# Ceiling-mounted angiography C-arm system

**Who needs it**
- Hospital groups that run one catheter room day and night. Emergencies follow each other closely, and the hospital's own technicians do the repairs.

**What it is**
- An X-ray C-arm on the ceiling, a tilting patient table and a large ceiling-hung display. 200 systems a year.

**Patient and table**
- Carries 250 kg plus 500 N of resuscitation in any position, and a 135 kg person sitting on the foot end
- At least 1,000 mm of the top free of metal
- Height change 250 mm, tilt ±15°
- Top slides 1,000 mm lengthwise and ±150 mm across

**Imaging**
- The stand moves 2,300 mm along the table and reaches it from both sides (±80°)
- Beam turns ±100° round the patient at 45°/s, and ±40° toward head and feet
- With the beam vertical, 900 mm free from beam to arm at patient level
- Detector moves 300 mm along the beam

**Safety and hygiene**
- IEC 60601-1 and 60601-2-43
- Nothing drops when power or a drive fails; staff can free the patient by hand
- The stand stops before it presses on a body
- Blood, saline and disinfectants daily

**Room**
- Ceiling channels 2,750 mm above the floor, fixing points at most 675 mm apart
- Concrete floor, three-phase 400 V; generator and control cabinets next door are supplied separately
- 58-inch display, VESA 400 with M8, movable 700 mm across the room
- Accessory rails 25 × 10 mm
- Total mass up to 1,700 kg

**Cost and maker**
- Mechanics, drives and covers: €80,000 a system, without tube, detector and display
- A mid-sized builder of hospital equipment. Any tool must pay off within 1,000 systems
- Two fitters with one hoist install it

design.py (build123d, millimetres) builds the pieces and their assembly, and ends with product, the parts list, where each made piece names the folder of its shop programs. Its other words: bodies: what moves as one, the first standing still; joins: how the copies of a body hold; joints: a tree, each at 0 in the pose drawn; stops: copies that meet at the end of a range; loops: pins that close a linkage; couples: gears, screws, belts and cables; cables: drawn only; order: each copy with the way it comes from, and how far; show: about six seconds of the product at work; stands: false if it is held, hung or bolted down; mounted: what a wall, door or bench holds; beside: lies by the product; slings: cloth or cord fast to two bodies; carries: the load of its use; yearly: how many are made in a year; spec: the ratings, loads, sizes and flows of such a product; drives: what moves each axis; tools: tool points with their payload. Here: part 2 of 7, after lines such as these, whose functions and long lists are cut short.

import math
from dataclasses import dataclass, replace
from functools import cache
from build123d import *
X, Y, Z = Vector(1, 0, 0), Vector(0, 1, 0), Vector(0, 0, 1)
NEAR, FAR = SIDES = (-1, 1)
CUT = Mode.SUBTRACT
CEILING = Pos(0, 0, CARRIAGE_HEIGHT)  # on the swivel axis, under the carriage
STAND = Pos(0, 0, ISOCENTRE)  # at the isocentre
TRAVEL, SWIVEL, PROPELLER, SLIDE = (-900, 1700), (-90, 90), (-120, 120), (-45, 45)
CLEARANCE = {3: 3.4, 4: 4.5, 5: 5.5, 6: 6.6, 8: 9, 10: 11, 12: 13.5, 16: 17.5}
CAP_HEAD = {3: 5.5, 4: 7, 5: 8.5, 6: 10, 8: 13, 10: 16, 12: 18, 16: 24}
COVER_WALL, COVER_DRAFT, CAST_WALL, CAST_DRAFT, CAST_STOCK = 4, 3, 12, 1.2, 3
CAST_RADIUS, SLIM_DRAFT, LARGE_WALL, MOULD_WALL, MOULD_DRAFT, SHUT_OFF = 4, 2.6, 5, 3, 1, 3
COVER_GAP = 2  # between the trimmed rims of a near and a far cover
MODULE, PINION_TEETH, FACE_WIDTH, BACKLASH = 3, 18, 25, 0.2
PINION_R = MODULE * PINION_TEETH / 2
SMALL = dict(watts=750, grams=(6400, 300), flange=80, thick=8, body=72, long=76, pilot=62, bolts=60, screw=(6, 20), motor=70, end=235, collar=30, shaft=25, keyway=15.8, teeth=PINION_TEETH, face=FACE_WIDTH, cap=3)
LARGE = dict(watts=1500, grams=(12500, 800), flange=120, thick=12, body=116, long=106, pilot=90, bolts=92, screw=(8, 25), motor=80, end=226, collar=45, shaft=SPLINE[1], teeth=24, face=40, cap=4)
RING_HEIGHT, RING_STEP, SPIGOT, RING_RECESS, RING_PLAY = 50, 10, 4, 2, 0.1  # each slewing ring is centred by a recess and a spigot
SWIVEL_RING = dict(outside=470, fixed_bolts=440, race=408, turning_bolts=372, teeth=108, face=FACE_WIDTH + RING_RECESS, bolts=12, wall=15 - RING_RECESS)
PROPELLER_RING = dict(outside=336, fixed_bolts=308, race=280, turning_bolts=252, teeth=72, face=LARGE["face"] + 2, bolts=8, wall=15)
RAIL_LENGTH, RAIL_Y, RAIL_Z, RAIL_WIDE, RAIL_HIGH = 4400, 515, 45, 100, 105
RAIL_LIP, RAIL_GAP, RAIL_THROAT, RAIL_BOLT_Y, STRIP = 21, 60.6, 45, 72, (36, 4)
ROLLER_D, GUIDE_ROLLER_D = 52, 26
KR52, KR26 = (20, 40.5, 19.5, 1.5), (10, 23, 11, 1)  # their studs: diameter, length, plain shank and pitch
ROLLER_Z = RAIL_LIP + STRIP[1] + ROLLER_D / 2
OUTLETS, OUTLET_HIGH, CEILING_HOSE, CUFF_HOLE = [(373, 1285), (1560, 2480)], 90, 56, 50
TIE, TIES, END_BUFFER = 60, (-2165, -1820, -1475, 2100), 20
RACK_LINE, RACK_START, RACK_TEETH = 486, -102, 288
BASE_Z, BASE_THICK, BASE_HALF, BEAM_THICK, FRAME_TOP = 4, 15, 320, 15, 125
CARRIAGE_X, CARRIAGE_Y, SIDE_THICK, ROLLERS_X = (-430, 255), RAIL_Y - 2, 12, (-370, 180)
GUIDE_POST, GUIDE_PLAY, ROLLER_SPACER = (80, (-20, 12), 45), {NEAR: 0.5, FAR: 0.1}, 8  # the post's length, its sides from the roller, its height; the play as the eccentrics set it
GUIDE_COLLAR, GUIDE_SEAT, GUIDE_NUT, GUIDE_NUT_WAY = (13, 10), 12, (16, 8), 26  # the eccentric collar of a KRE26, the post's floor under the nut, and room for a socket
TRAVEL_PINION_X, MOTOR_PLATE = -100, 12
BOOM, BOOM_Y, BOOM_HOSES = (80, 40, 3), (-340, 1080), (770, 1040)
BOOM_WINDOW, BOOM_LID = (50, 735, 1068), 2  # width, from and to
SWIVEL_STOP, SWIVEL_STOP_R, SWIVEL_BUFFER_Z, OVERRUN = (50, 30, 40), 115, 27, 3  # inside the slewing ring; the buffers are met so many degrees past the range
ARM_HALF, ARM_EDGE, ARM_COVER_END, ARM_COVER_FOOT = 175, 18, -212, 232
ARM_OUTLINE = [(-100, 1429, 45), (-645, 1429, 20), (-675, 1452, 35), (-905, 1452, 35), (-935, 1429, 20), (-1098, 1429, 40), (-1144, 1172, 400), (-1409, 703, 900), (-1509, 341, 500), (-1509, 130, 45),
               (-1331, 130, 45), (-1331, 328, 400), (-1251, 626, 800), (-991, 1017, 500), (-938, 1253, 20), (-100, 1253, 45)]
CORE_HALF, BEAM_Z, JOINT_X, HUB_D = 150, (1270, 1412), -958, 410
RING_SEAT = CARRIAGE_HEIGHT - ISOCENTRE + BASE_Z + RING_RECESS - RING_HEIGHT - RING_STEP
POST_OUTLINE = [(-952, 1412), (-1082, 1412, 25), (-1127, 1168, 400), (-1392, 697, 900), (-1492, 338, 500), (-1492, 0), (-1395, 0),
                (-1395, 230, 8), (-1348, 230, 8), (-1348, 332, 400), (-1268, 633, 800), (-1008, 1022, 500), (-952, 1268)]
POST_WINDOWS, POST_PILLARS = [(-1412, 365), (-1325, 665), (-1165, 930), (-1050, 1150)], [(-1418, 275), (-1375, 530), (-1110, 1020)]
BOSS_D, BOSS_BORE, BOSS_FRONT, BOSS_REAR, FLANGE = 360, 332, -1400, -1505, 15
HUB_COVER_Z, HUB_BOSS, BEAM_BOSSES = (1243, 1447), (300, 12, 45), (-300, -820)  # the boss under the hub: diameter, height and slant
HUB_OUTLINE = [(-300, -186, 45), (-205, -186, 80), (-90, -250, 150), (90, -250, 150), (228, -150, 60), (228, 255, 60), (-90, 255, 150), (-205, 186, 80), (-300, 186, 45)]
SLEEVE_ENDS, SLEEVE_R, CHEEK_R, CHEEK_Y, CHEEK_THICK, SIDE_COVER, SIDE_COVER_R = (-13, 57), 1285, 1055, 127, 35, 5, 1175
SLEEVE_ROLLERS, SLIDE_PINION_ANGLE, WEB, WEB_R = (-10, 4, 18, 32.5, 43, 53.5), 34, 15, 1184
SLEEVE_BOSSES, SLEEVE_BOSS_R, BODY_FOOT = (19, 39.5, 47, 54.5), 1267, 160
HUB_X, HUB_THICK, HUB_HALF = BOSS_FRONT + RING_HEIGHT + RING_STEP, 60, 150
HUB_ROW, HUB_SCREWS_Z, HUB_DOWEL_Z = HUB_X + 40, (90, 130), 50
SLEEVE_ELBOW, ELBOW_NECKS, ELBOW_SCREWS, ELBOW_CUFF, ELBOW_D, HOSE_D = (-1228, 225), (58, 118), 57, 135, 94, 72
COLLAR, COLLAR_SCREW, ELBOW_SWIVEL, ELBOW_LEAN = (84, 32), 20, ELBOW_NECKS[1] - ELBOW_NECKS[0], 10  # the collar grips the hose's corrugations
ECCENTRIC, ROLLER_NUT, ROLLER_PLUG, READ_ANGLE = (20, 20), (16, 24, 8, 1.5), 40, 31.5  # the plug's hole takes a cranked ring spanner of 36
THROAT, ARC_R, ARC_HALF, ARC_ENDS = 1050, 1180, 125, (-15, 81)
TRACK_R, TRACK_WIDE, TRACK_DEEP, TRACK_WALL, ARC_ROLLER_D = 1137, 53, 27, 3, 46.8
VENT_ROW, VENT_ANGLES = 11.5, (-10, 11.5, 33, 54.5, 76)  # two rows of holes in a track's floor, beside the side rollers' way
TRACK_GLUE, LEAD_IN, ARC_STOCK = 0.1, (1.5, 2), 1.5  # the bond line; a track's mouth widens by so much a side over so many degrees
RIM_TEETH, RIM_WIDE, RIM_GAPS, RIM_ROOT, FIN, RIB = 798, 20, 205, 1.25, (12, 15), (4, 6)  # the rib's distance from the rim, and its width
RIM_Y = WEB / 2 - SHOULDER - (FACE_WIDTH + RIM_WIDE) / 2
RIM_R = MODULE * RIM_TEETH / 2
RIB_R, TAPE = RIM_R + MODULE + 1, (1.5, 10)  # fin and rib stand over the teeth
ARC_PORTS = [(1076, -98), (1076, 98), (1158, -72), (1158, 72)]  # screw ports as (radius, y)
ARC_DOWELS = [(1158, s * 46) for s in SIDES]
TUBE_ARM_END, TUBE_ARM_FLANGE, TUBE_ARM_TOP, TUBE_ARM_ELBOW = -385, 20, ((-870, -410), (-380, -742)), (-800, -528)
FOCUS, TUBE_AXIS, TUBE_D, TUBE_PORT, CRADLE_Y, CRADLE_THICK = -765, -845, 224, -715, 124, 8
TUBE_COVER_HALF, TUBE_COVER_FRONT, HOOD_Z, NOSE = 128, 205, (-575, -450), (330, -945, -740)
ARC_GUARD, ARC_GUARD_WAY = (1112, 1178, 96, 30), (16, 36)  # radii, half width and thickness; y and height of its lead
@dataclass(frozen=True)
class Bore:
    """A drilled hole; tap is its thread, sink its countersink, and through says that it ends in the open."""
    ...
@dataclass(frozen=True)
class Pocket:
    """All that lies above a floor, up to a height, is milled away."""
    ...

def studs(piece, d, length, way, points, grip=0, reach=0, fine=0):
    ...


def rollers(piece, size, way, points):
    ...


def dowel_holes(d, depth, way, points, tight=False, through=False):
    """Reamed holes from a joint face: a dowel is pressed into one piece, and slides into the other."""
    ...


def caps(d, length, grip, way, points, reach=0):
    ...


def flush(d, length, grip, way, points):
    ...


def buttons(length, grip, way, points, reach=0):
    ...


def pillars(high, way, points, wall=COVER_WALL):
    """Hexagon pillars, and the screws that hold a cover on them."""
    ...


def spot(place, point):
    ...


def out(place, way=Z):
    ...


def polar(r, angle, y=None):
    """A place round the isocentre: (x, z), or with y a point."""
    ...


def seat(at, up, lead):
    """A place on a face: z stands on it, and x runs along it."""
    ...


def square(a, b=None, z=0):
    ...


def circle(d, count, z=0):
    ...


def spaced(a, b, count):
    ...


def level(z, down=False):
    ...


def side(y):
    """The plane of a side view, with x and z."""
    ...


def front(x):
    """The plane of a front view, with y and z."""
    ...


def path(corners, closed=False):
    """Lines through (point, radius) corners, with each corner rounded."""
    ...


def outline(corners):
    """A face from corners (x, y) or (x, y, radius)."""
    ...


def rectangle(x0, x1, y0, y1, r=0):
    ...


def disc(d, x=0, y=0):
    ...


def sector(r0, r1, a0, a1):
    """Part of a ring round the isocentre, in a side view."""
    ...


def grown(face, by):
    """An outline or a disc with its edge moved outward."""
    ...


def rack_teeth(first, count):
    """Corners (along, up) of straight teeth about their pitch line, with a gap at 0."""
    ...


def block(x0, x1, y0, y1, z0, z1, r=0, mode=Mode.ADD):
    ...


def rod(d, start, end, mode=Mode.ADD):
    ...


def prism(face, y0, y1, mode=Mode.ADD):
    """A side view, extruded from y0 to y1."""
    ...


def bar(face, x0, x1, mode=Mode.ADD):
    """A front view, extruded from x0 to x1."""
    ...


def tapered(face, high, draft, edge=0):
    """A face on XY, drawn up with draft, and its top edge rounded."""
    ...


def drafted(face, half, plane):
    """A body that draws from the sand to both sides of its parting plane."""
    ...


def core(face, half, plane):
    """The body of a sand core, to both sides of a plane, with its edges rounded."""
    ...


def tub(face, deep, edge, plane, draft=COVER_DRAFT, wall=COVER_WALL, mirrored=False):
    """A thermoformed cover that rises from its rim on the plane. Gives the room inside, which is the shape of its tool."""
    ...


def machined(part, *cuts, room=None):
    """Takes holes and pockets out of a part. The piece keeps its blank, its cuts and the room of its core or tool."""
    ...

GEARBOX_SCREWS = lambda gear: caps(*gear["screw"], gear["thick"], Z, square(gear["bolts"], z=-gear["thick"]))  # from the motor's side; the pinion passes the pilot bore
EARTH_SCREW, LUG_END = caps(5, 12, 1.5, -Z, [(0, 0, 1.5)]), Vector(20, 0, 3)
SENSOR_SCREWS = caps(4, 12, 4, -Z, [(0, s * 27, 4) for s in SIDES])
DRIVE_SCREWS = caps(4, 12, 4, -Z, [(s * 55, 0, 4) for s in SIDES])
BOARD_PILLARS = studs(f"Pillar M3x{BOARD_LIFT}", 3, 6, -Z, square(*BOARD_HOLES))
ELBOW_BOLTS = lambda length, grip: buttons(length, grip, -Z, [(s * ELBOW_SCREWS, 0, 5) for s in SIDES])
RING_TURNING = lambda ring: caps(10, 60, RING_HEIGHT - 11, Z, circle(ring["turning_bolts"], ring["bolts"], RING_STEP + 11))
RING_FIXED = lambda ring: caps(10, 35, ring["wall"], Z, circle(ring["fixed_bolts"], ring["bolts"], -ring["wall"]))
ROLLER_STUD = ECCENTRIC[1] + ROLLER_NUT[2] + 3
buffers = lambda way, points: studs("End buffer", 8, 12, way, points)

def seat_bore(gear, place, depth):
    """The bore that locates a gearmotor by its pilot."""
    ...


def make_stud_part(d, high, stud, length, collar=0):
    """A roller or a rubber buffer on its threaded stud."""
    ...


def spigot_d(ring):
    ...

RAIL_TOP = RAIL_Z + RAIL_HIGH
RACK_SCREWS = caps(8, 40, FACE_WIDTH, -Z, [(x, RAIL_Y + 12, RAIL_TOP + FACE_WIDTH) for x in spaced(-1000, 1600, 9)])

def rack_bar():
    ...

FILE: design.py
def make_travel_rack():
    edge = [(TRAVEL_PINION_X + along, RACK_LINE - up) for along, up in rack_teeth(RACK_START, RACK_TEETH)]
    with BuildPart() as part:
        add(rack_bar())
        extrude(level(RAIL_TOP) * outline([*edge, (edge[-1][0], RACK_LINE - 20), (edge[0][0], RACK_LINE - 20)]), FACE_WIDTH, dir=Z, mode=CUT)
        return machined(part, RACK_SCREWS.holes())


# ---------------------------------------------------------------- Carriage

BASE_TOP, LIP_TOP, AXLE_Z = BASE_Z + BASE_THICK, RAIL_Z + RAIL_LIP, RAIL_Z + ROLLER_Z
BOOM_X, SIDE_Y = CARRIAGE_X[1] + BEAM_THICK, CARRIAGE_Y - SIDE_THICK
TRAVEL_MOTOR = Pos(TRAVEL_PINION_X, RACK_LINE - PINION_R, FRAME_TOP)
TRAVEL_ROTOR = TRAVEL_MOTOR * Rot(0, 0, 90)
SWIVEL_SEAT = Pos(0, 0, BASE_Z + RING_RECESS) * Rot(0, 180, 0)
SWIVEL_SENSOR = SWIVEL_SEAT * Pos(0, 0, RING_RECESS)
SWIVEL_MOTOR = SWIVEL_SEAT * Pos(MODULE * SWIVEL_RING["teeth"] / 2 - PINION_R, 0, -SWIVEL_RING["wall"])
CARRIAGE_STOPS = [Rot(0, 0, end + s * OVERRUN) * Pos(SWIVEL_STOP_R, s * (SWIVEL_STOP[1] + END_BUFFER), BASE_Z) * Rot(180, 0, 0) for s, end in zip(SIDES, SWIVEL)]
SWIVEL_STOP_SCREWS = caps(8, 55, SWIVEL_STOP[2], -Z, [(s * 16, 0, SWIVEL_STOP[2]) for s in SIDES])
SWIVEL_BUFFERS = [buffers(-s * Y, [(0, s * SWIVEL_STOP[1] / 2, SWIVEL_BUFFER_Z)]) for s in SIDES]
CARRIAGE_DRIVES, CARRIAGE_BOARD = [Pos(-340, s * 170, BASE_TOP) for s in SIDES], Pos(70, 90, BASE_TOP)
GUIDE_X = (BOOM_X + GUIDE_POST[0] / 2, CARRIAGE_X[0] - BEAM_THICK - GUIDE_POST[0] / 2)
GUIDE_PLACES = [Pos(x, s * (RAIL_Y - GUIDE_ROLLER_D / 2 - GUIDE_PLAY[s]), LIP_TOP) * Rot(0, 0, 90 - 90 * s) for x in GUIDE_X for s in SIDES]
GUIDE_ROLLER = rollers("Eccentric roller", KR26, Z, [(0, 0, 0)])  # the far pair sets the pinion's mesh, and the near pair the play where the gauge is narrowest
TRACK_ROLLERS = [rollers("Track roller", KR52, -s * Y, [(x, s * CARRIAGE_Y, AXLE_Z) for x in ROLLERS_X]) for s in SIDES]
BELLY_SCREWS = buttons(16, BASE_Z, Z, [(x, s * 285, 0) for x in (-380, 215) for s in SIDES])
BOOM_SCREWS = caps(8, 16, BOOM[2], -X, [(BOOM_X + BOOM[2], y, BOOM[1] / 2) for y in (-280, -20, 200)], BOOM[0] - BOOM[2])
FASCIA_SCREWS = buttons(12, 2, -Z, [(BOOM_X - BEAM_THICK / 2, y, FRAME_TOP + 2) for y in (-400, 0, 400)])
LIMIT_X, BOOM_WAY, BOOM_WAY_Z, BELLY = -230, 270, 26, (-480, 352, 490, 46)
LIMIT_CAM, LIMIT_GAP = 15, 2
LIMIT_REACH = RAIL_Y + RAIL_THROAT - LIMIT_CAM - LIMIT_GAP - SIDE_Y
LIMIT_SWITCHES = [studs("Limit switch", 12, LIMIT_REACH, s * Y, [(LIMIT_X, s * SIDE_Y, AXLE_Z)], fine=1) for s in SIDES]
CARRIAGE_EARTH, BOOM_MID = seat((100, BOOM_WAY, BASE_TOP), Z, X), BOOM_X + BOOM[0] / 2
BOOM_WAYS = [BOOM_WAY + k * 26 for k in (-1, 0, 1)]  # the bus going on, the earth wires, the bus coming in
BOOM_LID_SCREWS = caps(4, 8, BOOM_LID, -Z, [(BOOM_MID + s * 32, y, BOOM[1] + BOOM_LID) for s in SIDES for y in spaced(BOOM_WINDOW[1], BOOM_WINDOW[2] - 5, 3)])


def make_carriage_base():
    with BuildPart() as part:
        with BuildSketch(level(BASE_Z)):
            add(rectangle(*CARRIAGE_X, -BASE_HALF, BASE_HALF))
        extrude(amount=BASE_THICK)
        recess = (disc(SWIVEL_RING["outside"] + RING_PLAY) - disc(SWIVEL_RING["race"] - 8)).faces()[0]
        return machined(part, Pocket("recess for the slewing ring", level(BASE_Z + RING_RECESS) * recess, -Z, RING_RECESS + 1),
                        Bore(spot(SWIVEL_MOTOR, (0, 0, 0)), -Z, SMALL["pilot"], BASE_THICK, ream=True), GEARBOX_SCREWS(SMALL).on(SWIVEL_MOTOR).taps(BASE_THICK),
                        RING_FIXED(SWIVEL_RING).on(SWIVEL_SEAT).holes(0, BASE_THICK), SENSOR_SCREWS.on(SWIVEL_SENSOR).taps(BASE_THICK), Bore(Z * BASE_TOP, -Z, 16, BASE_THICK),
                        [DRIVE_SCREWS.on(p).taps(BASE_THICK) for p in CARRIAGE_DRIVES], BOARD_PILLARS.on(CARRIAGE_BOARD).taps(BASE_THICK), BELLY_SCREWS.taps(BASE_THICK),
                        EARTH_SCREW.on(CARRIAGE_EARTH).taps(BASE_THICK), [SWIVEL_STOP_SCREWS.on(p).taps(BASE_THICK) for p in CARRIAGE_STOPS])


def make_swivel_stop():
    """Two hang under the carriage, with a buffer each; the third stands on the L-arm and runs between them, also when the arm is pushed by hand."""
    long, wide, high = SWIVEL_STOP
    with BuildPart() as part:
        block(-long / 2, long / 2, -wide / 2, wide / 2, 0, high)
        return machined(part, SWIVEL_STOP_SCREWS.holes(), SWIVEL_BUFFERS[0].taps(wide))


def make_cross_beam():
    half = [(BASE_HALF, BASE_Z), (CARRIAGE_Y - 30, LIP_TOP - 10), (CARRIAGE_Y, LIP_TOP - 10), (CARRIAGE_Y, FRAME_TOP)]
    back = Pos(-CARRIAGE_X[1], 0, 0)
    with BuildPart() as part:
        with BuildSketch(front(0)):
            add(outline([*half, *((-y, z) for y, z in half[::-1])]))
            with Locations((BOOM_WAY, BOOM_WAY_Z + 4)):
                RectangleRounded(84, 34, 10, mode=CUT)  # cable way
        extrude(amount=BEAM_THICK)
        return machined(part, BOOM_SCREWS.on(back).taps(BEAM_THICK), FASCIA_SCREWS.on(back).taps())


def make_carriage_side():
    with BuildPart() as part:
        prism(rectangle(*CARRIAGE_X, LIP_TOP, FRAME_TOP), 0, SIDE_THICK)
        return machined(part, [Bore(Vector(x, 0, AXLE_Z), Y, 20, SIDE_THICK, ream=True) for x in ROLLERS_X], LIMIT_SWITCHES[1].on(Pos(0, -SIDE_Y, 0)).taps(SIDE_THICK))


def make_guide_post():
    """The roller's seat is reamed after welding, from the same datum as the motor's."""
    (long, sides, high), half = GUIDE_POST, GUIDE_NUT_WAY / 2
    with BuildPart() as part:
        block(-long / 2, long / 2, *sides, 0, high)
        way = Pocket("way for the nut", level(GUIDE_SEAT) * rectangle(-half, half, -half, 3 * half, 10.5), Z, high)
        return machined(part, way, Bore(Vector(0, 0, 0), Z, GUIDE_COLLAR[0], GUIDE_SEAT, ream=True))


def make_eccentric_roller():
    d, long = GUIDE_COLLAR
    with BuildPart() as part:
        add(make_stud_part(GUIDE_ROLLER_D, 12, *KR26[:2], collar=1))
        rod(d - 0.02, (0, 0, -long), (0, 0, 0))
    return part.part


def make_roller_spacer():
    return make_spacer(36, KR52[0] + 1, ROLLER_SPACER)


def make_motor_plate():
    with BuildPart() as part:
        block(-70, 70, -50, CARRIAGE_Y - 5 - TRAVEL_MOTOR.position.Y, 0, MOTOR_PLATE, r=6)
        return machined(part, Bore(Z * MOTOR_PLATE, -Z, SMALL["pilot"], MOTOR_PLATE, ream=True), GEARBOX_SCREWS(SMALL).taps(MOTOR_PLATE))


def make_limit_switch():
    with BuildPart() as part:
        rod(12, (0, 0, -LIMIT_REACH), (0, 0, 0))
        with BuildSketch():
            RegularPolygon(8.5, 6, major_radius=False)
        extrude(amount=4)
        rod(11, (0, 0, 4), (0, 0, 20))
    return part.part


def make_limit_cam():
    with BuildPart() as part:
        block(-40, 40, -LIMIT_CAM, 0, -15, 15)
    return part.part


def make_belly_cover():
    rear, flat_half, half, rim = BELLY
    slope = rim / (half - flat_half)

    def dish(wall):
        lift = wall * math.hypot(1, slope)
        knee, reach = flat_half + (wall - lift) / slope, flat_half + (70 - lift) / slope
        across = Solid.extrude(front(rear - 20) * outline([(-reach, 70), (-knee, wall, 200 - wall), (knee, wall, 200 - wall), (reach, 70)]), X * 900)
        back = lambda z: rear + wall - z * math.tan(math.radians(COVER_DRAFT))
        solid = (across & Solid.extrude(side(-700) * outline([(back(75), 75), (back(-5), -5), (BOOM_X + 70, -5), (BOOM_X + 75, 75)]), Y * 1400)).solids()[0]
        return solid.fillet(12 - wall, [e for e in solid.faces().sort_by(Axis.X)[0].edges() if e.center().Z < 70 - 1])

    with BuildPart() as part:
        add(dish(0))
        add(room := dish(COVER_WALL), mode=CUT)
        block(-900, 900, -900, 900, rim, 100, mode=CUT)
        block(BOOM_X - 1, 900, -900, 900, -50, 100, mode=CUT)
        return machined(part, Pocket("opening for the slewing ring", level(COVER_WALL + 0.5) * disc(SWIVEL_RING["outside"] + 16), -Z, 5), BELLY_SCREWS.holes(), room=room)


def boom_section():
    wide, high, wall = BOOM
    return Face(rectangle(BOOM_X, BOOM_X + wide, 0, high, wall).outer_wire(), [rectangle(BOOM_X + wall, BOOM_X + wide - wall, wall, high - wall).outer_wire()])


def make_hose_boom():
    """The cables are laid in through the window in its top, with their plugs on."""
    wide, y0, y1 = BOOM_WINDOW
    with BuildPart() as part:
        prism(boom_section(), *BOOM_Y)
        window = Pocket("window for the cables", level(BOOM[1] - BOOM[2] - 0.5) * rectangle(BOOM_MID - wide / 2, BOOM_MID + wide / 2, y0, y1, 10), Z, BOOM[2] + 1)
        return machined(part, window, BOOM_LID_SCREWS.taps(BOOM[2]), BOOM_SCREWS.access(BOOM[2]), BOOM_SCREWS.holes(), [Bore(Vector(BOOM_MID, y, 0), Z, CUFF_HOLE, BOOM[2]) for y in BOOM_HOSES],
                        [Bore(Vector(BOOM_X, y, BOOM_WAY_Z), X, 20, BOOM[2]) for y in BOOM_WAYS])


def make_boom_lid():
    with BuildPart() as part:
        block(BOOM_X + 1, BOOM_X + BOOM[0] - 1, BOOM_WINDOW[1] - 10, BOOM_Y[1] - 2, BOOM[1], BOOM[1] + BOOM_LID, r=5)
        return machined(part, BOOM_LID_SCREWS.holes())


FASCIA_THICK, FASCIA_HALF = 2, 480


def make_fascia():
    x, top, t = BOOM_X + BOOM[0], FRAME_TOP + FASCIA_THICK, FASCIA_THICK
    with BuildPart() as part:
        prism(outline([(CARRIAGE_X[1], top), (x, top, 2 * t), (x, BOOM[1] + 1), (x - t, BOOM[1] + 1), (x - t, top - t, t), (CARRIAGE_X[1], top - t)]), -FASCIA_HALF, FASCIA_HALF)
        return machined(part, FASCIA_SCREWS.holes())


# ---------------------------------------------------------------- L-arm

BEAM_MID, JOINT_BOLTS, JOINT_GRIP, FLANGE_REAR = sum(BEAM_Z) / 2, (131, 42), 112, BOSS_FRONT - FLANGE
SWIVEL_RING_PLACE, ARM_STOP = STAND.inverse() * CEILING * SWIVEL_SEAT, Pos(SWIVEL_STOP_R, 0, RING_SEAT + SPIGOT)
PROPELLER_SEAT = Plane((BOSS_FRONT, 0, 0), x_dir=Z, z_dir=X).location
PROPELLER_MOTOR = PROPELLER_SEAT * Pos(MODULE * (LARGE["teeth"] - PROPELLER_RING["teeth"]) / 2, 0, -FLANGE)
JOINT_SCREWS = caps(12, 130, JOINT_GRIP, X, [(JOINT_X - JOINT_GRIP, s * JOINT_BOLTS[0], BEAM_MID + k * JOINT_BOLTS[1]) for s in SIDES for k in SIDES])
JOINT_DOWELS = [Vector(JOINT_X, s * JOINT_BOLTS[0], BEAM_MID) for s in SIDES]
ARM_SEAT = ARM_HALF - LARGE_WALL
POST_COVER = {s: pillars(ARM_SEAT - CORE_HALF, -s * Y, [(x, s * CORE_HALF, z) for x, z in POST_PILLARS], LARGE_WALL) for s in SIDES}
BEAM_COVER = {s: buttons(12, LARGE_WALL, -s * Y, [(x, s * ARM_HALF, BEAM_MID) for x in BEAM_BOSSES]) for s in SIDES}
HUB_COVER = pillars(BEAM_Z[0] - HUB_COVER_Z[0] - COVER_WALL, Z, circle(364, 4, BEAM_Z[0]))
REAR_COVER_DEEP = 28
REAR_COVER = pillars(FLANGE_REAR - BOSS_REAR + REAR_COVER_DEEP - COVER_WALL, X, [(FLANGE_REAR, s * 110, k * 55) for s in SIDES for k in SIDES])
HUB_ROOF = BEAM_Z[1] - 2
ARM_DRIVES, ARM_BOARD = [Pos(0, s * 60, HUB_ROOF) * Rot(180, 0, 0) for s in SIDES], seat((100, -30, HUB_ROOF), -Z, -Y)
HUB_HOSE, ARM_EARTH = (95, BEAM_MID), seat((-100, 0, HUB_ROOF), -Z, -X)
HUB_CUFF = Pos(HUB_HOSE[0], HUB_OUTLINE[5][1] - (HUB_COVER_Z[1] - BEAM_MID) * math.tan(math.radians(SLIM_DRAFT)), BEAM_MID) * Rot(-90 - SLIM_DRAFT, 0, 0)
ARM_ELBOW = Plane((POST_WINDOWS[0][0], -ARM_HALF, POST_WINDOWS[0][1]), x_dir=X, z_dir=-Y).location
RELEASE_BUTTON = studs("Release button", 16, 28, -Y, [(POST_WINDOWS[0][0], ARM_HALF, POST_WINDOWS[0][1])], fine=1)
PROP_RING_SCREWS = RING_TURNING(PROPELLER_RING).on(PROPELLER_SEAT)


def make_l_arm_beam():
    z0, z1 = BEAM_Z
    with BuildPart() as room:
        bar(rectangle(CAST_WALL - CORE_HALF, CORE_HALF - CAST_WALL, z0 + CAST_WALL, z1 - CAST_WALL, 5), JOINT_X + 35, 0)
        floor = z0 + CAST_WALL + 4
        add(core(disc(HUB_D - 2 * CAST_WALL - 2), (HUB_ROOF - floor) / 2, level((HUB_ROOF + floor) / 2)))
        block(JOINT_X - 10, JOINT_X + 40, -105, 105, z0 + 24, z1 - 24)
        add(drafted(rectangle(JOINT_X - 70, JOINT_X - 5, -108, 108), 48, level(BEAM_MID)))
        add(Solid.make_cone(150, 146, 70, level(z0 + 20, down=True)))
        add(Solid.make_cone(60, 57, 60, Plane((-560, 0, z0 + 14), z_dir=-Z)))
    with BuildPart() as part:
        add(drafted(rectangle(JOINT_X - 5, 0, -CORE_HALF, CORE_HALF).fuse(disc(HUB_D)).faces()[0], (z1 - z0) / 2, level(BEAM_MID)))
        add(Solid.make_cone(HUB_D / 2 - 1.5, HUB_D / 2 - 2.3, RING_SEAT + CAST_STOCK - z1, level(z1)))
        add(Solid.make_cone(spigot_d(SWIVEL_RING) / 2 + 4, spigot_d(SWIVEL_RING) / 2 + 3, SPIGOT, level(RING_SEAT + CAST_STOCK)))
        for x in BEAM_BOSSES:
            rod(16, (x, -ARM_SEAT, BEAM_MID), (x, ARM_SEAT, BEAM_MID))
        add(room.part, mode=CUT)
        return machined(part, Pocket("top of the spigot", level(RING_SEAT + SPIGOT) * disc(HUB_D), Z, 5),
                        Pocket("seat of the slewing ring", level(RING_SEAT) * (disc(HUB_D + 60) - disc(spigot_d(SWIVEL_RING))).faces()[0], Z, 8),
                        Pocket("joint face", level(z0 - 2) * rectangle(JOINT_X - 90, JOINT_X, -200, 200), Z, z1 - z0 + 4),
                        RING_TURNING(SWIVEL_RING).on(SWIVEL_RING_PLACE).taps(), JOINT_SCREWS.taps(), dowel_holes(10, 18, X, JOINT_DOWELS, tight=True),
                        [BEAM_COVER[s].taps() for s in SIDES], HUB_COVER[0].taps(CAST_WALL + 4), [DRIVE_SCREWS.on(p).taps() for p in ARM_DRIVES], BOARD_PILLARS.on(ARM_BOARD).taps(),
                        Bore(Vector(HUB_HOSE[0], 200, HUB_HOSE[1]), -Y, 50, 55), EARTH_SCREW.on(ARM_EARTH).taps(), SWIVEL_STOP_SCREWS.on(ARM_STOP).taps(), room=room.part)


def make_l_arm_post():
    inside = grown(outline([(*c[:2], 20) if len(c) > 2 and c[2] < 20 else c for c in POST_OUTLINE]), -CAST_WALL - 1)
    y, (bolt_y, bolt_z) = CORE_HALF - CAST_WALL, JOINT_BOLTS
    with BuildPart() as room:
        add(core(inside, y, side(0)))
        block(FLANGE_REAR - CAST_STOCK, -1300, -y, y, -50, 243, mode=CUT)
        for s in SIDES:
            for k in SIDES:
                block(-1200, -900, s * (bolt_y - 14), s * CORE_HALF, BEAM_MID + k * (bolt_z - 14), BEAM_MID + k * (bolt_z + 14), mode=CUT)
            block(JOINT_X - 26, -900, s * (bolt_y - 14), s * CORE_HALF, BEAM_MID - bolt_z, BEAM_MID + bolt_z, mode=CUT)
        rod(BOSS_BORE, (BOSS_REAR - 5, 0, 0), (FLANGE_REAR - CAST_STOCK, 0, 0))
        add(drafted(rectangle(BOSS_REAR - 70, BOSS_REAR, -200, 200), 200, side(0)) & Solid.make_cylinder(BOSS_D / 2, 100, front(BOSS_REAR - 100)))
        rod(BOSS_D, (BOSS_REAR - 10, 0, 0), (BOSS_REAR, 0, 0))
        block(JOINT_X - 20, JOINT_X + 10, -105, 105, BEAM_Z[0] + 24, BEAM_Z[1] - 24)
        add(drafted(rectangle(JOINT_X + 2, JOINT_X + 70, BEAM_Z[0] + 20, BEAM_Z[1] - 20), 108, side(0)) - drafted(outline(POST_OUTLINE), CORE_HALF, side(0)))
        for x, z in POST_WINDOWS:
            add(drafted(disc(66, x, z), CORE_HALF + 40, side(0)))
    with BuildPart() as part:
        add(drafted(outline(POST_OUTLINE), CORE_HALF, side(0)))
        add(drafted(rectangle(BOSS_REAR - 6, BOSS_FRONT + 7, -200, 200), 200, side(0)) & Solid.make_cylinder(BOSS_D / 2, 200, front(BOSS_REAR - 50)))
        add(room.part, mode=CUT)
        return machined(part, Pocket("joint face", front(JOINT_X) * rectangle(-190, 190, BEAM_Z[0] - 40, BEAM_Z[1] + 40), X, 8),
                        Pocket("face of the boss", front(BOSS_FRONT + SPIGOT) * rectangle(-200, 200, -200, 195), X, 5),
                        Pocket("seat of the propeller bearing", front(BOSS_FRONT) * disc(PROPELLER_RING["outside"] + RING_PLAY), X, 9),
                        Pocket("seat of the gearmotor", front(FLANGE_REAR) * disc(BOSS_BORE - 4), -X, 4), seat_bore(LARGE, PROPELLER_MOTOR, FLANGE), JOINT_SCREWS.seats(40),
                        JOINT_SCREWS.holes(), dowel_holes(10, 18, -X, JOINT_DOWELS), GEARBOX_SCREWS(LARGE).on(PROPELLER_MOTOR).taps(FLANGE),
                        RING_FIXED(PROPELLER_RING).on(PROPELLER_SEAT).holes(), SENSOR_SCREWS.on(PROPELLER_SEAT).taps(FLANGE), Bore(Vector(BOSS_FRONT, 55, 30), -X, 12, FLANGE),
                        [POST_COVER[s][0].taps(CAST_WALL) for s in SIDES], REAR_COVER[0].taps(FLANGE), room=room.part)


def make_l_arm_cover(s):
    x, z = POST_WINDOWS[0]
    with BuildPart() as part:
        room = tub(outline(ARM_OUTLINE), ARM_HALF - COVER_GAP / 2, ARM_EDGE, side(-COVER_GAP / 2), wall=LARGE_WALL, mirrored=s == FAR)
        block(ARM_COVER_END, 0, -200, 200, 1000, 1600, mode=CUT)
        block(-1700, -1200, -200, 200, 0, ARM_COVER_FOOT, mode=CUT)
        fitting = [Bore(Vector(x, -ARM_HALF, z), Y, 50, LARGE_WALL), ELBOW_BOLTS(16, 5 + LARGE_WALL).on(ARM_ELBOW).holes(5)] if s == NEAR else RELEASE_BUTTON.taps(LARGE_WALL)
        return machined(part, POST_COVER[s][1].holes(), BEAM_COVER[s].holes(), fitting, room=room)


def make_hub_cover():
    low, high = HUB_COVER_Z
    with BuildPart() as part:
        room = tub(outline([(x, -y, r) for x, y, r in HUB_OUTLINE]), high - low, 30, level(high, down=True), draft=SLIM_DRAFT)
        (d, deep, slant), under = HUB_BOSS, Rot(180, 0, 0)
        add(Pos(0, 0, low) * under * tapered(disc(d), deep, slant, 10))
        hollow = Pos(0, 0, low + COVER_WALL) * under * tapered(disc(d - 2 * COVER_WALL * math.tan(math.radians(45 - slant / 2))), deep, slant, 10 - COVER_WALL)
        add(room := room + hollow, mode=CUT)
        block(-500, ARM_COVER_END + 0.5, -400, 400, low - 10, high + 10, mode=CUT)
        slot = Pocket("slot for the cables", level(HUB_HOSE[1] + 10) * rectangle(HUB_HOSE[0] - 15, HUB_HOSE[0] + 15, 225, 285), Z, high - HUB_HOSE[1])  # the cover comes off past the cables
        return machined(part, slot, HUB_COVER[1].holes(), Bore(HUB_CUFF.position, HUB_CUFF.position - spot(HUB_CUFF, Z), CUFF_HOLE, COVER_WALL + 1), room=room)


def make_rear_cover():
    with BuildPart() as part:
        room = tub(disc(BOSS_D), REAR_COVER_DEEP - 1, 22, Plane((BOSS_REAR - 1, 0, 0), x_dir=Y, z_dir=-X))
        return machined(part, REAR_COVER[1].holes(), room=room)


# ---------------------------------------------------------------- Sleeve

CHEEK_OUT, SLEEVE_OUT = CHEEK_Y + CHEEK_THICK, CHEEK_Y + CHEEK_THICK + SIDE_COVER
SLIDE_MOTOR = Plane(polar(RIM_R + PINION_R, SLIDE_PINION_ANGLE, WEB / 2), x_dir=polar(1, SLIDE_PINION_ANGLE - 94, 0), z_dir=-Y).location
SLIDE_ROTOR = Plane(SLIDE_MOTOR.position, x_dir=-polar(1, SLIDE_PINION_ANGLE, 0), z_dir=-Y).location
BODY_BOSSES = [*(polar(SLEEVE_BOSS_R, a) for a in SLEEVE_BOSSES), *(polar(1220, a) for a in (15, 43, 55.5)), (-1275, 300)]
CHEEK_SCREWS = {s: flush(10, 55, CHEEK_THICK, -s * Y, [(x, s * CHEEK_OUT, z) for x, z in BODY_BOSSES]) for s in SIDES}
HUB_SCREWS = {s: flush(16, 60, CHEEK_THICK, -s * Y, [(HUB_ROW, s * CHEEK_OUT, k * z) for k in SIDES for z in HUB_SCREWS_Z]) for s in SIDES}  # on dry faces they hold the cheeks by friction, also with the arc on its side
HUB_DOWELS = {s: [Vector(HUB_ROW, s * CHEEK_Y, k * HUB_DOWEL_Z) for k in SIDES] for s in SIDES}  # they locate the cheeks

ARC_ROLLERS = {s: studs("Arc roller", ROLLER_NUT[0], ROLLER_STUD, s * Y, [polar(TRACK_R, a, s * CHEEK_Y) for a in SLEEVE_ROLLERS], ECCENTRIC[1]) for s in SIDES}
SIDE_COVER_SCREWS = {s: buttons(12, SIDE_COVER, -s * Y, [polar(r, a, s * SLEEVE_OUT) for r, a in ((1235, 51), (1235, 38), (1235, 20), (1240, 0), (1205, -11))]) for s in SIDES}
SLEEVE_ELBOWS = {s: Plane((SLEEVE_ELBOW[0], s * SLEEVE_OUT, SLEEVE_ELBOW[1]), x_dir=-s * X, z_dir=s * Y).location for s in SIDES}
SLEEVE_ELBOW_SCREWS = {s: ELBOW_BOLTS(20, 5 + SIDE_COVER).on(SLEEVE_ELBOWS[s]) for s in SIDES}
SLEEVE_END = [Plane((0, 0, 0), x_dir=polar(1, a, 0), z_dir=polar(1, a + way * 90, 0)).location for a, way in zip(SLEEVE_ENDS, SIDES)]  # x is the radius
END_SCREWS = lambda grip, sides=SIDES: buttons(12 + grip // 4 * 4, grip, -Z, [(r, s * (CHEEK_Y + 17), grip) for r in (1135, 1195) for s in sides])
END_PAD, WIPER, END_WIPER, WIPER_GAP = 4, 8, 4, 2
END_COVER = SLEEVE_END[0] * Pos(0, 0, END_WIPER)
READ_HEAD = Plane(polar(RIM_R + PINION_R, READ_ANGLE, -WEB / 2), x_dir=polar(1, READ_ANGLE - 90, 0), z_dir=-Y).location  # y points to the isocentre
READ_HEAD_SCREWS = caps(4, 20, 12, -Z, [(s * 14, 0, 12) for s in SIDES])
READ_FACE, READ_TOP = RIM_R + PINION_R - RIB_R - TAPE[0] - 1, FIN[1] - RIM_Y - WEB / 2
SLEEVE_EARTH = seat(polar(1235, 24, -WEB / 2), -Y, polar(1, -66, 0))
GRIP = Plane(polar(1090, 29, CHEEK_OUT), x_dir=polar(1, 119, 0), z_dir=Y).location
GRIP_SCREWS = buttons(20, 8, -Z, [(s * 90, 0, 8) for s in SIDES])


def sleeve_outline(inner):
    """The side of the sleeve, outward from a radius."""
    (a0, a1), r, x = SLEEVE_ENDS, SLEEVE_R, HUB_X + 15
    back = [polar(r, 16), (-1290, 335), (-1303, 178), (x, 150), (x, -150), (-1255, -195), polar(1230, a0), polar(inner, a0)]
    arcs = [Edge.make_three_point_arc(polar(inner, a0), polar(inner, 20), polar(inner, a1)), Edge.make_three_point_arc(polar(r, a1), polar(r, 35), polar(r, 16))]
    face = Face(Wire([*arcs, Edge.make_line(polar(inner, a1), polar(r, a1)), *(Edge.make_line(a, b) for a, b in zip(back, back[1:]))]))
    return face.fillet_2d(12, [face.vertices().sort_by_distance(Vector(back[k]))[0] for k in (0, 2, 5)])


def make_cheek(s):
    with BuildPart() as part:
        prism(sleeve_outline(CHEEK_R), s * CHEEK_Y, s * CHEEK_OUT)
        ends = [END_SCREWS(grip, [s * hand]).on(place) for grip, hand, place in zip((END_PAD + END_WIPER, WIPER), (1, -1), SLEEVE_END)]
        taper = [(-43, 43, 10.5), (45, 43, 10.5), (SMALL["end"] + 30, 33, 10.5)]
        window = {FAR: Pocket("window for the gearmotor", SLIDE_MOTOR * Pos(0, 0, WEB / 2 + 0.5 - CHEEK_Y) * outline([*taper, *((x, -y, r) for x, y, r in taper[::-1])]), Y, CHEEK_THICK + 1),
                  NEAR: Pocket("window for the read head and the pinion", READ_HEAD * Pos(0, 0, CHEEK_Y - 0.5 - WEB / 2) * rectangle(-74, 26, -20, 26, 10.5), -Y, CHEEK_THICK + 1)}[s]
        nuts = [p + s * Y * ECCENTRIC[1] for p in ARC_ROLLERS[s].points]  # the eccentrics are set and locked from outside
        rollers = [[Pocket("counterbore", Plane(p, z_dir=s * Y) * disc(ROLLER_PLUG), s * Y, CHEEK_THICK), Bore(p, -s * Y, *ECCENTRIC, ream=True)] for p in nuts]
        return machined(part, Pocket("cable way", side(s * (CHEEK_Y - 0.5)) * disc(70, *SLEEVE_ELBOW), s * Y, CHEEK_THICK + 1), window, rollers, CHEEK_SCREWS[s].holes(), HUB_SCREWS[s].holes(),
                        dowel_holes(12, CHEEK_THICK, s * Y, HUB_DOWELS[s], through=True), SIDE_COVER_SCREWS[s].taps(), SLEEVE_ELBOW_SCREWS[s].taps(), [e.taps() for e in ends],
                        GRIP_SCREWS.on(GRIP).taps() if s == FAR else [])


def make_side_cover():
    with BuildPart() as part:
        with BuildSketch(side(-CHEEK_OUT)):
            add(sleeve_outline(SIDE_COVER_R))
            add(disc(70, *SLEEVE_ELBOW), mode=CUT)
        extrude(amount=SIDE_COVER, dir=-Y)
        return machined(part, SIDE_COVER_SCREWS[NEAR].holes(), SLEEVE_ELBOW_SCREWS[NEAR].holes(5))


def bow(r, a0, a1):
    """The corners of a cast arc round the isocentre."""
    step = (a1 - a0) / 4
    return [polar(r, a0), *((*polar(r / math.cos(math.radians(step)), a0 + k * step), r - 40) for k in (1, 3)), polar(r, a1)]


def make_sleeve_body():
    half, top = CHEEK_Y + CAST_STOCK, SLEEVE_ENDS[1]
    shape = outline([(-1304, BODY_FOOT - CAST_STOCK), (-1290, 335), *bow(SLEEVE_R, 16, top), *bow(WEB_R, top, 8), (-1173, BODY_FOOT - CAST_STOCK)])
    hollow = outline([(-1150, 100), (-1294, 100), (-1277, 325), *bow(SLEEVE_R - 14, 16, top + 3), polar(1050, top + 3), polar(1050, 30)])
    with BuildPart() as part:
        add(drafted(shape, half, side(0)))
        pocket = tapered(hollow, half - WEB / 2, CAST_DRAFT, CAST_RADIUS).transform_shape(side(half).reverse_transform)
        add([pocket, pocket.mirror(Plane.XZ)], mode=CUT)
        for x, z in BODY_BOSSES:
            add(drafted(disc(30, x, z), half, side(0)))
        prism(disc(70, *SLEEVE_ELBOW), -WEB, WEB, CUT)
        faces = [Pocket("seat of the cheek", side(s * CHEEK_Y) * rectangle(-1400, -550, 100, 1150), s * Y, 4) for s in SIDES]
        foot = Pocket("foot", side(-half - 1) * rectangle(-1370, -1110, BODY_FOOT - 90, BODY_FOOT), Y, 2 * half + 2)
        return machined(part, faces, foot, seat_bore(SMALL, SLIDE_MOTOR, WEB), [CHEEK_SCREWS[s].taps() for s in SIDES], GEARBOX_SCREWS(SMALL).on(SLIDE_MOTOR).taps(WEB),
                        READ_HEAD_SCREWS.on(READ_HEAD).taps(WEB), EARTH_SCREW.on(SLEEVE_EARTH).taps(WEB))


def make_propeller_hub():
    spigot = disc(spigot_d(PROPELLER_RING))
    with BuildPart() as part:
        block(HUB_X - SPIGOT, HUB_X + HUB_THICK, -CHEEK_Y, CHEEK_Y, -HUB_HALF, HUB_HALF)
        return machined(part, Pocket("seat and spigot for the propeller bearing", front(HUB_X) * (rectangle(-170, 170, -190, 190) - spigot).faces()[0], -X, SPIGOT + 1),
                        PROP_RING_SCREWS.taps(), [[HUB_SCREWS[s].taps(), dowel_holes(12, 23, -s * Y, HUB_DOWELS[s], tight=True)] for s in SIDES])


def wiper_edge(s):
    """How a wiper follows the arc's back, from the rib outward, as (radius, y)."""
    back, ribs, split, heads = ARC_R + WIPER_GAP, RIB_R + TAPE[0] + WIPER_GAP, RIM_Y + RIM_WIDE + sum(RIB) + WIPER_GAP, RIM_Y - FIN[1] - 5 - WIPER_GAP
    return [*([(back, split + 0.2)] if s == FAR else [(ribs, split - 0.2), (ribs, heads), (back, heads)]), (back, s * CHEEK_Y)]


def make_track_wiper(s=FAR):
    """One of a pair that closes the sleeve's upper end, too closely for a finger; its tongue wipes the track."""
    tongue = [(TRACK_R + 21, CHEEK_Y), (TRACK_R + 21, 103, 3), (TRACK_R - 21, 103, 3), (TRACK_R - 21, CHEEK_Y)]
    cheek = [(c[0], s * c[1], *c[2:]) for c in (*tongue, (1090, CHEEK_Y), (1090, CHEEK_OUT, 5), (SLEEVE_R - 5, CHEEK_OUT, 5))]
    with BuildPart() as part:
        extrude(outline([*wiper_edge(s), *cheek, (SLEEVE_R - 5, wiper_edge(s)[0][1])]), WIPER, dir=Z)
        mirror(about=Plane.XZ, mode=Mode.REPLACE)  # at this end of the sleeve, y points to the near side
        return machined(part, END_SCREWS(WIPER, [-s]).holes())


def make_rim_wiper():
    return make_track_wiper(NEAR)


def make_end_wiper():
    """Closes the gap over the arc's back at the sleeve's lower end; it is the dark seam above the end covers."""
    rim = [(CHEEK_R, CHEEK_Y), (CHEEK_R, SLEEVE_OUT, 5), (1231, SLEEVE_OUT, 5), (1231, CHEEK_Y + 1), (RIM_R + 18, CHEEK_Y + 1)]
    with BuildPart() as part:
        extrude(outline([*wiper_edge(NEAR)[::-1], *wiper_edge(FAR), *rim, *((c[0], -c[1], *c[2:]) for c in rim[::-1])]), END_WIPER, dir=Z)
        return machined(part, END_SCREWS(END_WIPER).holes())


def make_end_cover(s):
    """One of a pair that closes the sleeve's lower end, and tapers it into the tube arm. The mould's core fills the way for the arc, and the cavity shuts on its leaning sides."""
    lean, screws = math.tan(math.radians(MOULD_DRAFT)), END_SCREWS(END_PAD, [1])
    wedge = outline([(CHEEK_R + 3, -CHEEK_Y * lean, 8), (1231, -CHEEK_Y * lean, 8), (1231, 40, 300), (1224, 140, 60), (1131, 252, 14), (987, 237, 10), (1038, 90, 300)])
    way = outline([(900, -40), (RIM_R + 29, -40), (RIM_R + 12, 130), (RIM_R + 8, 154), (1370, 290), (900, 290)])  # it leaves squarely through the tapered wall
    across = lambda solid: solid.transform_shape(side(-0.2).reverse_transform).mirror(Plane.XZ)
    with BuildPart() as part:
        add(hull := across(tapered(wedge, SLEEVE_OUT - 0.2, MOULD_DRAFT, 5)))
        add(across(tapered(grown(wedge, -MOULD_WALL), SLEEVE_OUT - 0.2 - MOULD_WALL, MOULD_DRAFT, 5 - MOULD_WALL)), mode=CUT)
        for p in screws.points:
            block(p.X - 7, p.X + 7, CHEEK_Y + 1, SLEEVE_OUT - 1, 1, END_PAD)
        add(saddle := across(tapered(way, CHEEK_Y + 0.8, SHUT_OFF)), mode=CUT)
        room = hull + saddle
        if s == NEAR:
            mirror(about=Plane.XZ, mode=Mode.REPLACE)
            room, screws = room.mirror(Plane.XZ), END_SCREWS(END_PAD, [-1])
        return machined(part, screws.holes(), [Bore(p + Z * high, -Z, 12, 60) for p, high in zip(screws.points, (265, 200))], room=room)


def make_grip():
    with BuildPart() as part:
        block(-100, 100, -26, 26, 0, 8, r=20)
        prism(outline([(-78, 4), (-70, 55, 20), (70, 55, 20), (78, 4), (58, 4), (52, 35, 10), (-52, 35, 10), (-58, 4)]), -18, 18)
        return machined(part, GRIP_SCREWS.holes())


def make_read_head():
    with BuildPart() as part:
        block(-20, 20, -10, READ_FACE, 0, 12, r=2)
        block(-20, 20, READ_FACE - 12, READ_FACE, 0, READ_TOP, r=2)  # the sensor, 1 mm over the tape
        return machined(part, READ_HEAD_SCREWS.holes())


# ---------------------------------------------------------------- Arc and tube

ARC_LOW = Plane((0, 0, 0), x_dir=polar(1, ARC_ENDS[0], 0), z_dir=polar(1, ARC_ENDS[0] - 90, 0)).location  # x is the radius, z leaves the arc
TUBE_ARM_SCREWS = caps(10, 45, TUBE_ARM_FLANGE, -Z, [(r, y, TUBE_ARM_FLANGE) for r, y in ARC_PORTS]).on(ARC_LOW)
BRACKET_SCREWS = [caps(10, 45, 20, -X, [polar(r, ARC_ENDS[1], y) + X * 20]) for r, y in ARC_PORTS]
TUBE_ARM_DOWELS, BRACKET_DOWELS = ([polar(r, a, y) for r, y in ARC_DOWELS] for a in ARC_ENDS)
RIM_PITCH = 360 / RIM_TEETH
RIM_PLACE = Rot(0, SLIDE_PINION_ANGLE, 0)
RIM_SCREWS = caps(5, 25, FIN[1], Y, [polar(ARC_R + 6.5, a, RIM_Y - FIN[1]) for a in spaced(-45, 45, 11)])
HEAD_WAYS = [Bore(polar(THROAT - 10, 75.5, s * 22), polar(1, 75.5, 0), 20, 20) for s in SIDES]
CRADLE_MID = -803
CRADLE_SCREWS = {s: caps(10, 25, CRADLE_THICK, -X, [(TUBE_ARM_END + CRADLE_THICK, s * 88, CRADLE_MID + k * 22) for k in SIDES]) for s in SIDES}
TUBE_SCREWS = {s: flush(8, 20, CRADLE_THICK, -s * Y, [(x, s * CRADLE_Y, TUBE_AXIS + k * 30) for x in (-80, 80) for k in SIDES]) for s in SIDES}
WEIGHT_SCREWS = {s: flush(8, 20, CRADLE_THICK, -s * Y, [(x, s * CRADLE_Y, -815) for x in (-300, -220)]) for s in SIDES}
TUBE_COVER_SCREWS = {s: buttons(12, COVER_WALL, -s * Y, [(x, s * TUBE_COVER_HALF, z) for x, z in ((-345, CRADLE_MID), (-150, -900), (150, -880), (150, -770))]) for s in SIDES}
COLLIMATOR_SCREWS = caps(6, 20, 8, -Z, square(170, 130, TUBE_PORT + 8))
HOOD_SCREWS = flush(4, 12, COVER_WALL, -Z, square(108, z=HOOD_Z[1]))  # outside the window
NOSE_SCREWS = buttons(12, COVER_WALL, -X, [(NOSE[0], s * 50, TUBE_AXIS) for s in SIDES])
ARM_RUN = Vector(TUBE_ARM_TOP[1][0] - TUBE_ARM_TOP[0][0], 0, TUBE_ARM_TOP[1][1] - TUBE_ARM_TOP[0][1])
LID, LID_THICK = (430, 190), 2
LID_PLACE = Plane(Vector(TUBE_ARM_TOP[0][0], 0, TUBE_ARM_TOP[0][1]) + ARM_RUN * 0.5, x_dir=ARM_RUN, z_dir=ARM_RUN.cross(Y)).location * Pos(0, 0, -3)
LID_SCREWS = buttons(12, LID_THICK, -Z, square(LID[0] - 24, LID[1] - 24, LID_THICK))
TUBE_ELBOW = Plane((TUBE_ARM_ELBOW[0], ARC_HALF, TUBE_ARM_ELBOW[1]), x_dir=-ARM_RUN, z_dir=Y).location
TUBE_ELBOW_SCREWS = ELBOW_BOLTS(12, 5).on(TUBE_ELBOW)
SWIVELLED = TUBE_ELBOW * Rot(0, 0, math.degrees(math.atan2(ARM_RUN.Z, ARM_RUN.X)) - ELBOW_LEAN)  # the elbow turns with the pull of its hose
TUBE_CUFF = SWIVELLED * Pos(0, 0, ELBOW_SWIVEL)
CLAMPED = {"voltage": (14, 45, -790, SIDES), "coolant": (14, 15, -812, SIDES), "lead": (6, 22, -782, SIDES), "stator": (9, 45, -818, [NEAR]), "guard": (5, 45, -818, [FAR])}  # diameter, y, z and sides
CLAMP_SCREWS = caps(5, 20, 12, -X, [(TUBE_ARM_END + 12, s * 50, z) for s in SIDES for z in (-756, -850)])
WEIGHT_THICK = 20
TUBE_EARTH = seat((-260, CRADLE_Y - CRADLE_THICK - WEIGHT_THICK, -790), -Y, -X)


def arc_section(stock=0):
    """Radius and y: a hollow body with a track groove in each side, a screw port in each corner, and a fin and a rib between which the toothed rim lies sunk."""
    groove = TRACK_WIDE / 2 + TRACK_GLUE - stock
    low, high, floor = TRACK_R - groove, TRACK_R + groove, ARC_HALF - TRACK_DEEP + stock
    half = [(THROAT, ARC_HALF, 6), (low, ARC_HALF), (low, floor), (high, floor), (high, ARC_HALF), (ARC_R, ARC_HALF, 4)]
    hollow = [(THROAT + 8, 82, 3), (1142, 86, 3), (1142, 30, 3), (ARC_R - 8, 30, 3)]
    rib, lip = RIM_Y + RIM_WIDE + RIB[0], RIM_Y - RIB[0]
    back = [(ARC_R, rib + RIB[1]), (RIB_R, rib + RIB[1], 1), (RIB_R, rib, 1), (ARC_R + stock, rib), (ARC_R + stock, RIM_Y + stock), (ARC_R + FIN[0], RIM_Y + stock),
            (ARC_R + FIN[0], lip), (RIB_R, lip), (RIB_R, RIM_Y - FIN[1]), (ARC_R, RIM_Y - FIN[1])]
    whole = lambda side_of, back=(): outline([*side_of, *back, *((c[0], -c[1], *c[2:]) for c in side_of[::-1])])
    return Face(whole(half, back).outer_wire(), [whole(hollow).outer_wire()])


def around(section, a0, a1):
    """A section of radius and y, swept round the isocentre."""
    revolve(Plane((0, 0, 0), x_dir=polar(1, a0, 0), z_dir=polar(1, a0, 0).cross(Y)) * section, Axis.Y, a1 - a0)


def make_arc():
    """Rolled with stock; the track grooves, the rim's seat and the ends are milled after that, about one centre."""
    with BuildPart() as part:
        around(arc_section(), *ARC_ENDS)
        dowels = dowel_holes(10, 18, -out(ARC_LOW), TUBE_ARM_DOWELS, tight=True), dowel_holes(10, 18, -X, BRACKET_DOWELS, tight=True)
        return machined(part, TUBE_ARM_SCREWS.taps(), [s.taps() for s in BRACKET_SCREWS], dowels, RIM_SCREWS.on(RIM_PLACE).holes(), HEAD_WAYS)


def track_section(t=TRACK_WALL):
    low, high, floor = TRACK_R - TRACK_WIDE / 2, TRACK_R + TRACK_WIDE / 2, ARC_HALF - TRACK_DEEP
    return outline([(low, ARC_HALF), (low, floor), (high, floor), (high, ARC_HALF), (high - t, ARC_HALF), (high - t, floor + t), (low + t, floor + t), (low + t, ARC_HALF)])


def track_mouths(inset=0):
    """The flared ends of a track, in which a roller runs in without a step: two corners at the end, and two where the flare runs out."""
    (flare, long), half = LEAD_IN, TRACK_WIDE / 2 - TRACK_WALL - inset
    return [[polar(TRACK_R + s * (half + flare * k), end - way * long * (1 - k)) for s, k in ((-1, 0), (-1, 1.2), (1, 1.2), (1, 0))] for end, way in zip(ARC_ENDS, SIDES)]


def track_vents(s):
    """The track is screwed down by these holes while it is milled, and the glue's surplus leaves by them."""
    return [Bore(polar(TRACK_R + s * VENT_ROW, a, ARC_HALF - TRACK_DEEP), Y, CLEARANCE[5], TRACK_WALL + 1) for a in VENT_ANGLES]


def make_arc_track():
    with BuildPart() as part:
        around(track_section(), *ARC_ENDS)
        for mouth in track_mouths():
            prism(outline(mouth), ARC_HALF - TRACK_DEEP + TRACK_WALL, ARC_HALF, CUT)
        return machined(part, [track_vents(s) for s in SIDES])


def rim_gaps(stock=0, tip=MODULE):
    """For each gap of the toothed rim: where its flanks reach the height of the tip, and between them where they would meet."""
    slant = math.tan(math.radians(20))
    half = lambda up: math.pi * MODULE / 4 + up * slant - stock * math.hypot(1, slant)
    corners = [(-half(tip), tip), (0, -half(0) / slant), (half(tip), tip)]
    return [[polar(RIM_R + up, RIM_PITCH * (k - RIM_GAPS // 2) + math.degrees(along / RIM_R)) for along, up in corners] for k in range(RIM_GAPS)]


def rim_outline(stock=0):
    end = RIM_PITCH * (RIM_GAPS + 3) / 2  # the ends stay uncut, so that the pinion cannot run off
    edge = [c for a, root, b in rim_gaps(stock) for c in (a, (*root, RIM_ROOT - stock), b)]
    corners = [polar(ARC_R, -end), polar(RIM_R + MODULE, -end), *edge, polar(RIM_R + MODULE, end), polar(ARC_R, end)]
    back = Edge.make_three_point_arc(corners[0], polar(ARC_R, 0), corners[-1])
    return Face(Wire([back, *path([(Vector(*c[:2]), c[2] if len(c) > 2 else 0) for c in corners]).edges()]))


def make_toothed_rim():
    with BuildPart() as part:
        prism(rim_outline(), RIM_Y, RIM_Y + RIM_WIDE)
        return machined(part, RIM_SCREWS.taps(RIM_WIDE))


def make_position_tape():
    with BuildPart() as part:
        around(rectangle(RIB_R, RIB_R + TAPE[0], RIM_Y - FIN[1] + 0.5, RIM_Y - FIN[1] + 0.5 + TAPE[1]), *ARC_ENDS)  # the head reads from -13.5 to 76.5 degrees
    return part.part


def make_tube_arm():
    corner = lambda r, z, *radius: (spot(ARC_LOW, (r, 0, z)).X, spot(ARC_LOW, (r, 0, z)).Z, *radius)
    end, (upper, lower), wall = TUBE_ARM_END + 5, TUBE_ARM_TOP, 9
    shape = [corner(THROAT, -5), corner(ARC_R, -5), corner(ARC_R, TUBE_ARM_FLANGE + 1), corner(1104, TUBE_ARM_FLANGE + 1, 5), (-958, -490, 300), (end, -869), lower, (*upper, 200), corner(THROAT - 8, 30, 40)]
    hollow = [corner(THROAT + 8, TUBE_ARM_FLANGE), corner(1095, TUBE_ARM_FLANGE), (-950, -483, 290), (end - 27, -839), (end - 27, -737), (upper[0] - 6, upper[1] - 10, 212), corner(THROAT + 4, 34, 20)]
    with BuildPart() as room:
        add(core(outline(hollow), ARC_HALF - wall, side(0)))
        prism(outline([corner(THROAT + 10, -8), corner(1092, -8), corner(1092, 24), corner(THROAT + 10, 24)]), -75, 75)
        prism(rectangle(end - 30, end + 2, -836, -765), -68, 68)
        add(drafted(rectangle(end - 2, end + 60, -840, -760), 72, side(0)) - drafted(outline(shape), ARC_HALF, side(0)))
        add(drafted(outline([corner(THROAT + 6, -2), corner(1096, -2), corner(1096, -60), corner(THROAT + 6, -60)]), 79, side(0)) - drafted(outline(shape), ARC_HALF, side(0)))
        hatch = [spot(LID_PLACE, (x, 0, z)) for x, z in ((-185, -14), (185, -14), (185, 50), (-185, 50))]
        add(drafted(outline([(p.X, p.Z) for p in hatch]), 70, side(0)))
    with BuildPart() as part:
        add(drafted(outline(shape), ARC_HALF, side(0)))
        add(room.part, mode=CUT)
        seat = [spot(LID_PLACE, (x, 0, z)) for x, z in ((-285, 0), (420, 0), (420, 130), (-285, 130))]
        across = lambda name, face: Pocket(name, side(-ARC_HALF - 1) * face, Y, 2 * ARC_HALF + 2)
        grooves = [Pocket("way for the rollers", side(s * (ARC_HALF - TRACK_DEEP + 2)) * sector(1110, 1200, ARC_ENDS[0] - 3, ARC_ENDS[0] + 2), s * Y, TRACK_DEEP) for s in SIDES]
        return machined(part, across("joint face at the arc", outline([corner(980, 0), corner(1250, 0), corner(1250, -95), corner(980, -95)])),
                        across("joint face at the cradles", rectangle(TUBE_ARM_END, TUBE_ARM_END + 95, -940, -680)), across("seat of the lid", outline([(p.X, p.Z, 62.5) for p in seat])), grooves,
                        dowel_holes(10, TUBE_ARM_FLANGE + 1, out(ARC_LOW), TUBE_ARM_DOWELS, through=True), TUBE_ARM_SCREWS.holes(), [Bore(p - TUBE_ARM_SCREWS.way * 190, TUBE_ARM_SCREWS.way, 18, 170) for p in TUBE_ARM_SCREWS.points[:2]], [CRADLE_SCREWS[s].taps(22) for s in SIDES],
                        LID_SCREWS.on(LID_PLACE).taps(9), TUBE_ELBOW_SCREWS.taps(wall), Bore(TUBE_ELBOW.position, -Y, 50, wall), CLAMP_SCREWS.taps(),
                        Bore(spot(ARC_LOW, (1102, *ARC_GUARD_WAY)), out(ARC_LOW, -X), 6, 14), room=room.part)


def make_arc_guard():
    """A safety bumper on the step of the tube arm's flange, which leads the arc out of the sleeve and down to the floor."""
    (inner, outer, half, thick), face = ARC_GUARD, TUBE_ARM_FLANGE + 1
    edge = face - half * math.tan(math.radians(CAST_DRAFT))
    with BuildPart() as part:
        bar(outline([(-half, edge), (0, face), (half, edge), (half, face + thick, 8), (-half, face + thick, 8)]), inner, outer)
        for r, y in ARC_PORTS[2:]:
            rod(CAP_HEAD[10] + 4, (r, y, 0), (r, y, face + 11), CUT)  # room for the screws' heads
    return part.part


def make_cable_clamp():
    x = TUBE_ARM_END + CLAMP_SCREWS.grip
    with BuildPart() as part:
        bar(rectangle(-66, 66, -860, -748, 6), TUBE_ARM_END, x)
        return machined(part, CLAMP_SCREWS.holes(), [Bore(Vector(x, s * y, z), -X, d, CLAMP_SCREWS.grip) for d, y, z, sides in CLAMPED.values() for s in sides])


def make_arm_lid():
    with BuildPart() as part:
        with BuildSketch():
            RectangleRounded(*LID, 12)
            with Locations((-LID[0] / 2 + 42, 0)):
                with GridLocations(9, 0, 3, 1):
                    SlotOverall(110, 4, rotation=90, mode=CUT)  # vents
        extrude(amount=LID_THICK)
        return machined(part, LID_SCREWS.holes())


CRADLE_OUTLINE = [(TUBE_ARM_END, CRADLE_MID + 40), (-170, CRADLE_MID + 40), (-140, -745), (170, -745), (170, -920), (-165, -930), (-350, CRADLE_MID - 40), (TUBE_ARM_END, CRADLE_MID - 40)]
CRADLE_TOE, CRADLE_BEND = 70, 15


def make_cradle(s):
    x, y, t = TUBE_ARM_END, CRADLE_Y, CRADLE_THICK
    plan = [(x, CRADLE_TOE), (x, y, CRADLE_BEND + t), (200, y), (200, y - t), (x + t, y - t, CRADLE_BEND), (x + t, CRADLE_TOE)]
    with BuildPart() as part:
        extrude(level(-1000) * outline([(c[0], s * c[1], *c[2:]) for c in plan]), 400, dir=Z)
        prism(outline(CRADLE_OUTLINE), -150, 150, Mode.INTERSECT)
        return machined(part, CRADLE_SCREWS[s].holes(), TUBE_SCREWS[s].holes(), WEIGHT_SCREWS[s].holes(), TUBE_COVER_SCREWS[s].taps(t))


def make_balance_weight():
    y = CRADLE_Y - CRADLE_THICK
    with BuildPart() as part:
        prism(outline([(-325, -765, 8), (-175, -765, 8), (-175, -885, 8), (-325, -845, 8)]), y - WEIGHT_THICK, y)
        return machined(part, WEIGHT_SCREWS[FAR].taps(WEIGHT_THICK), EARTH_SCREW.on(TUBE_EARTH).taps(WEIGHT_THICK))
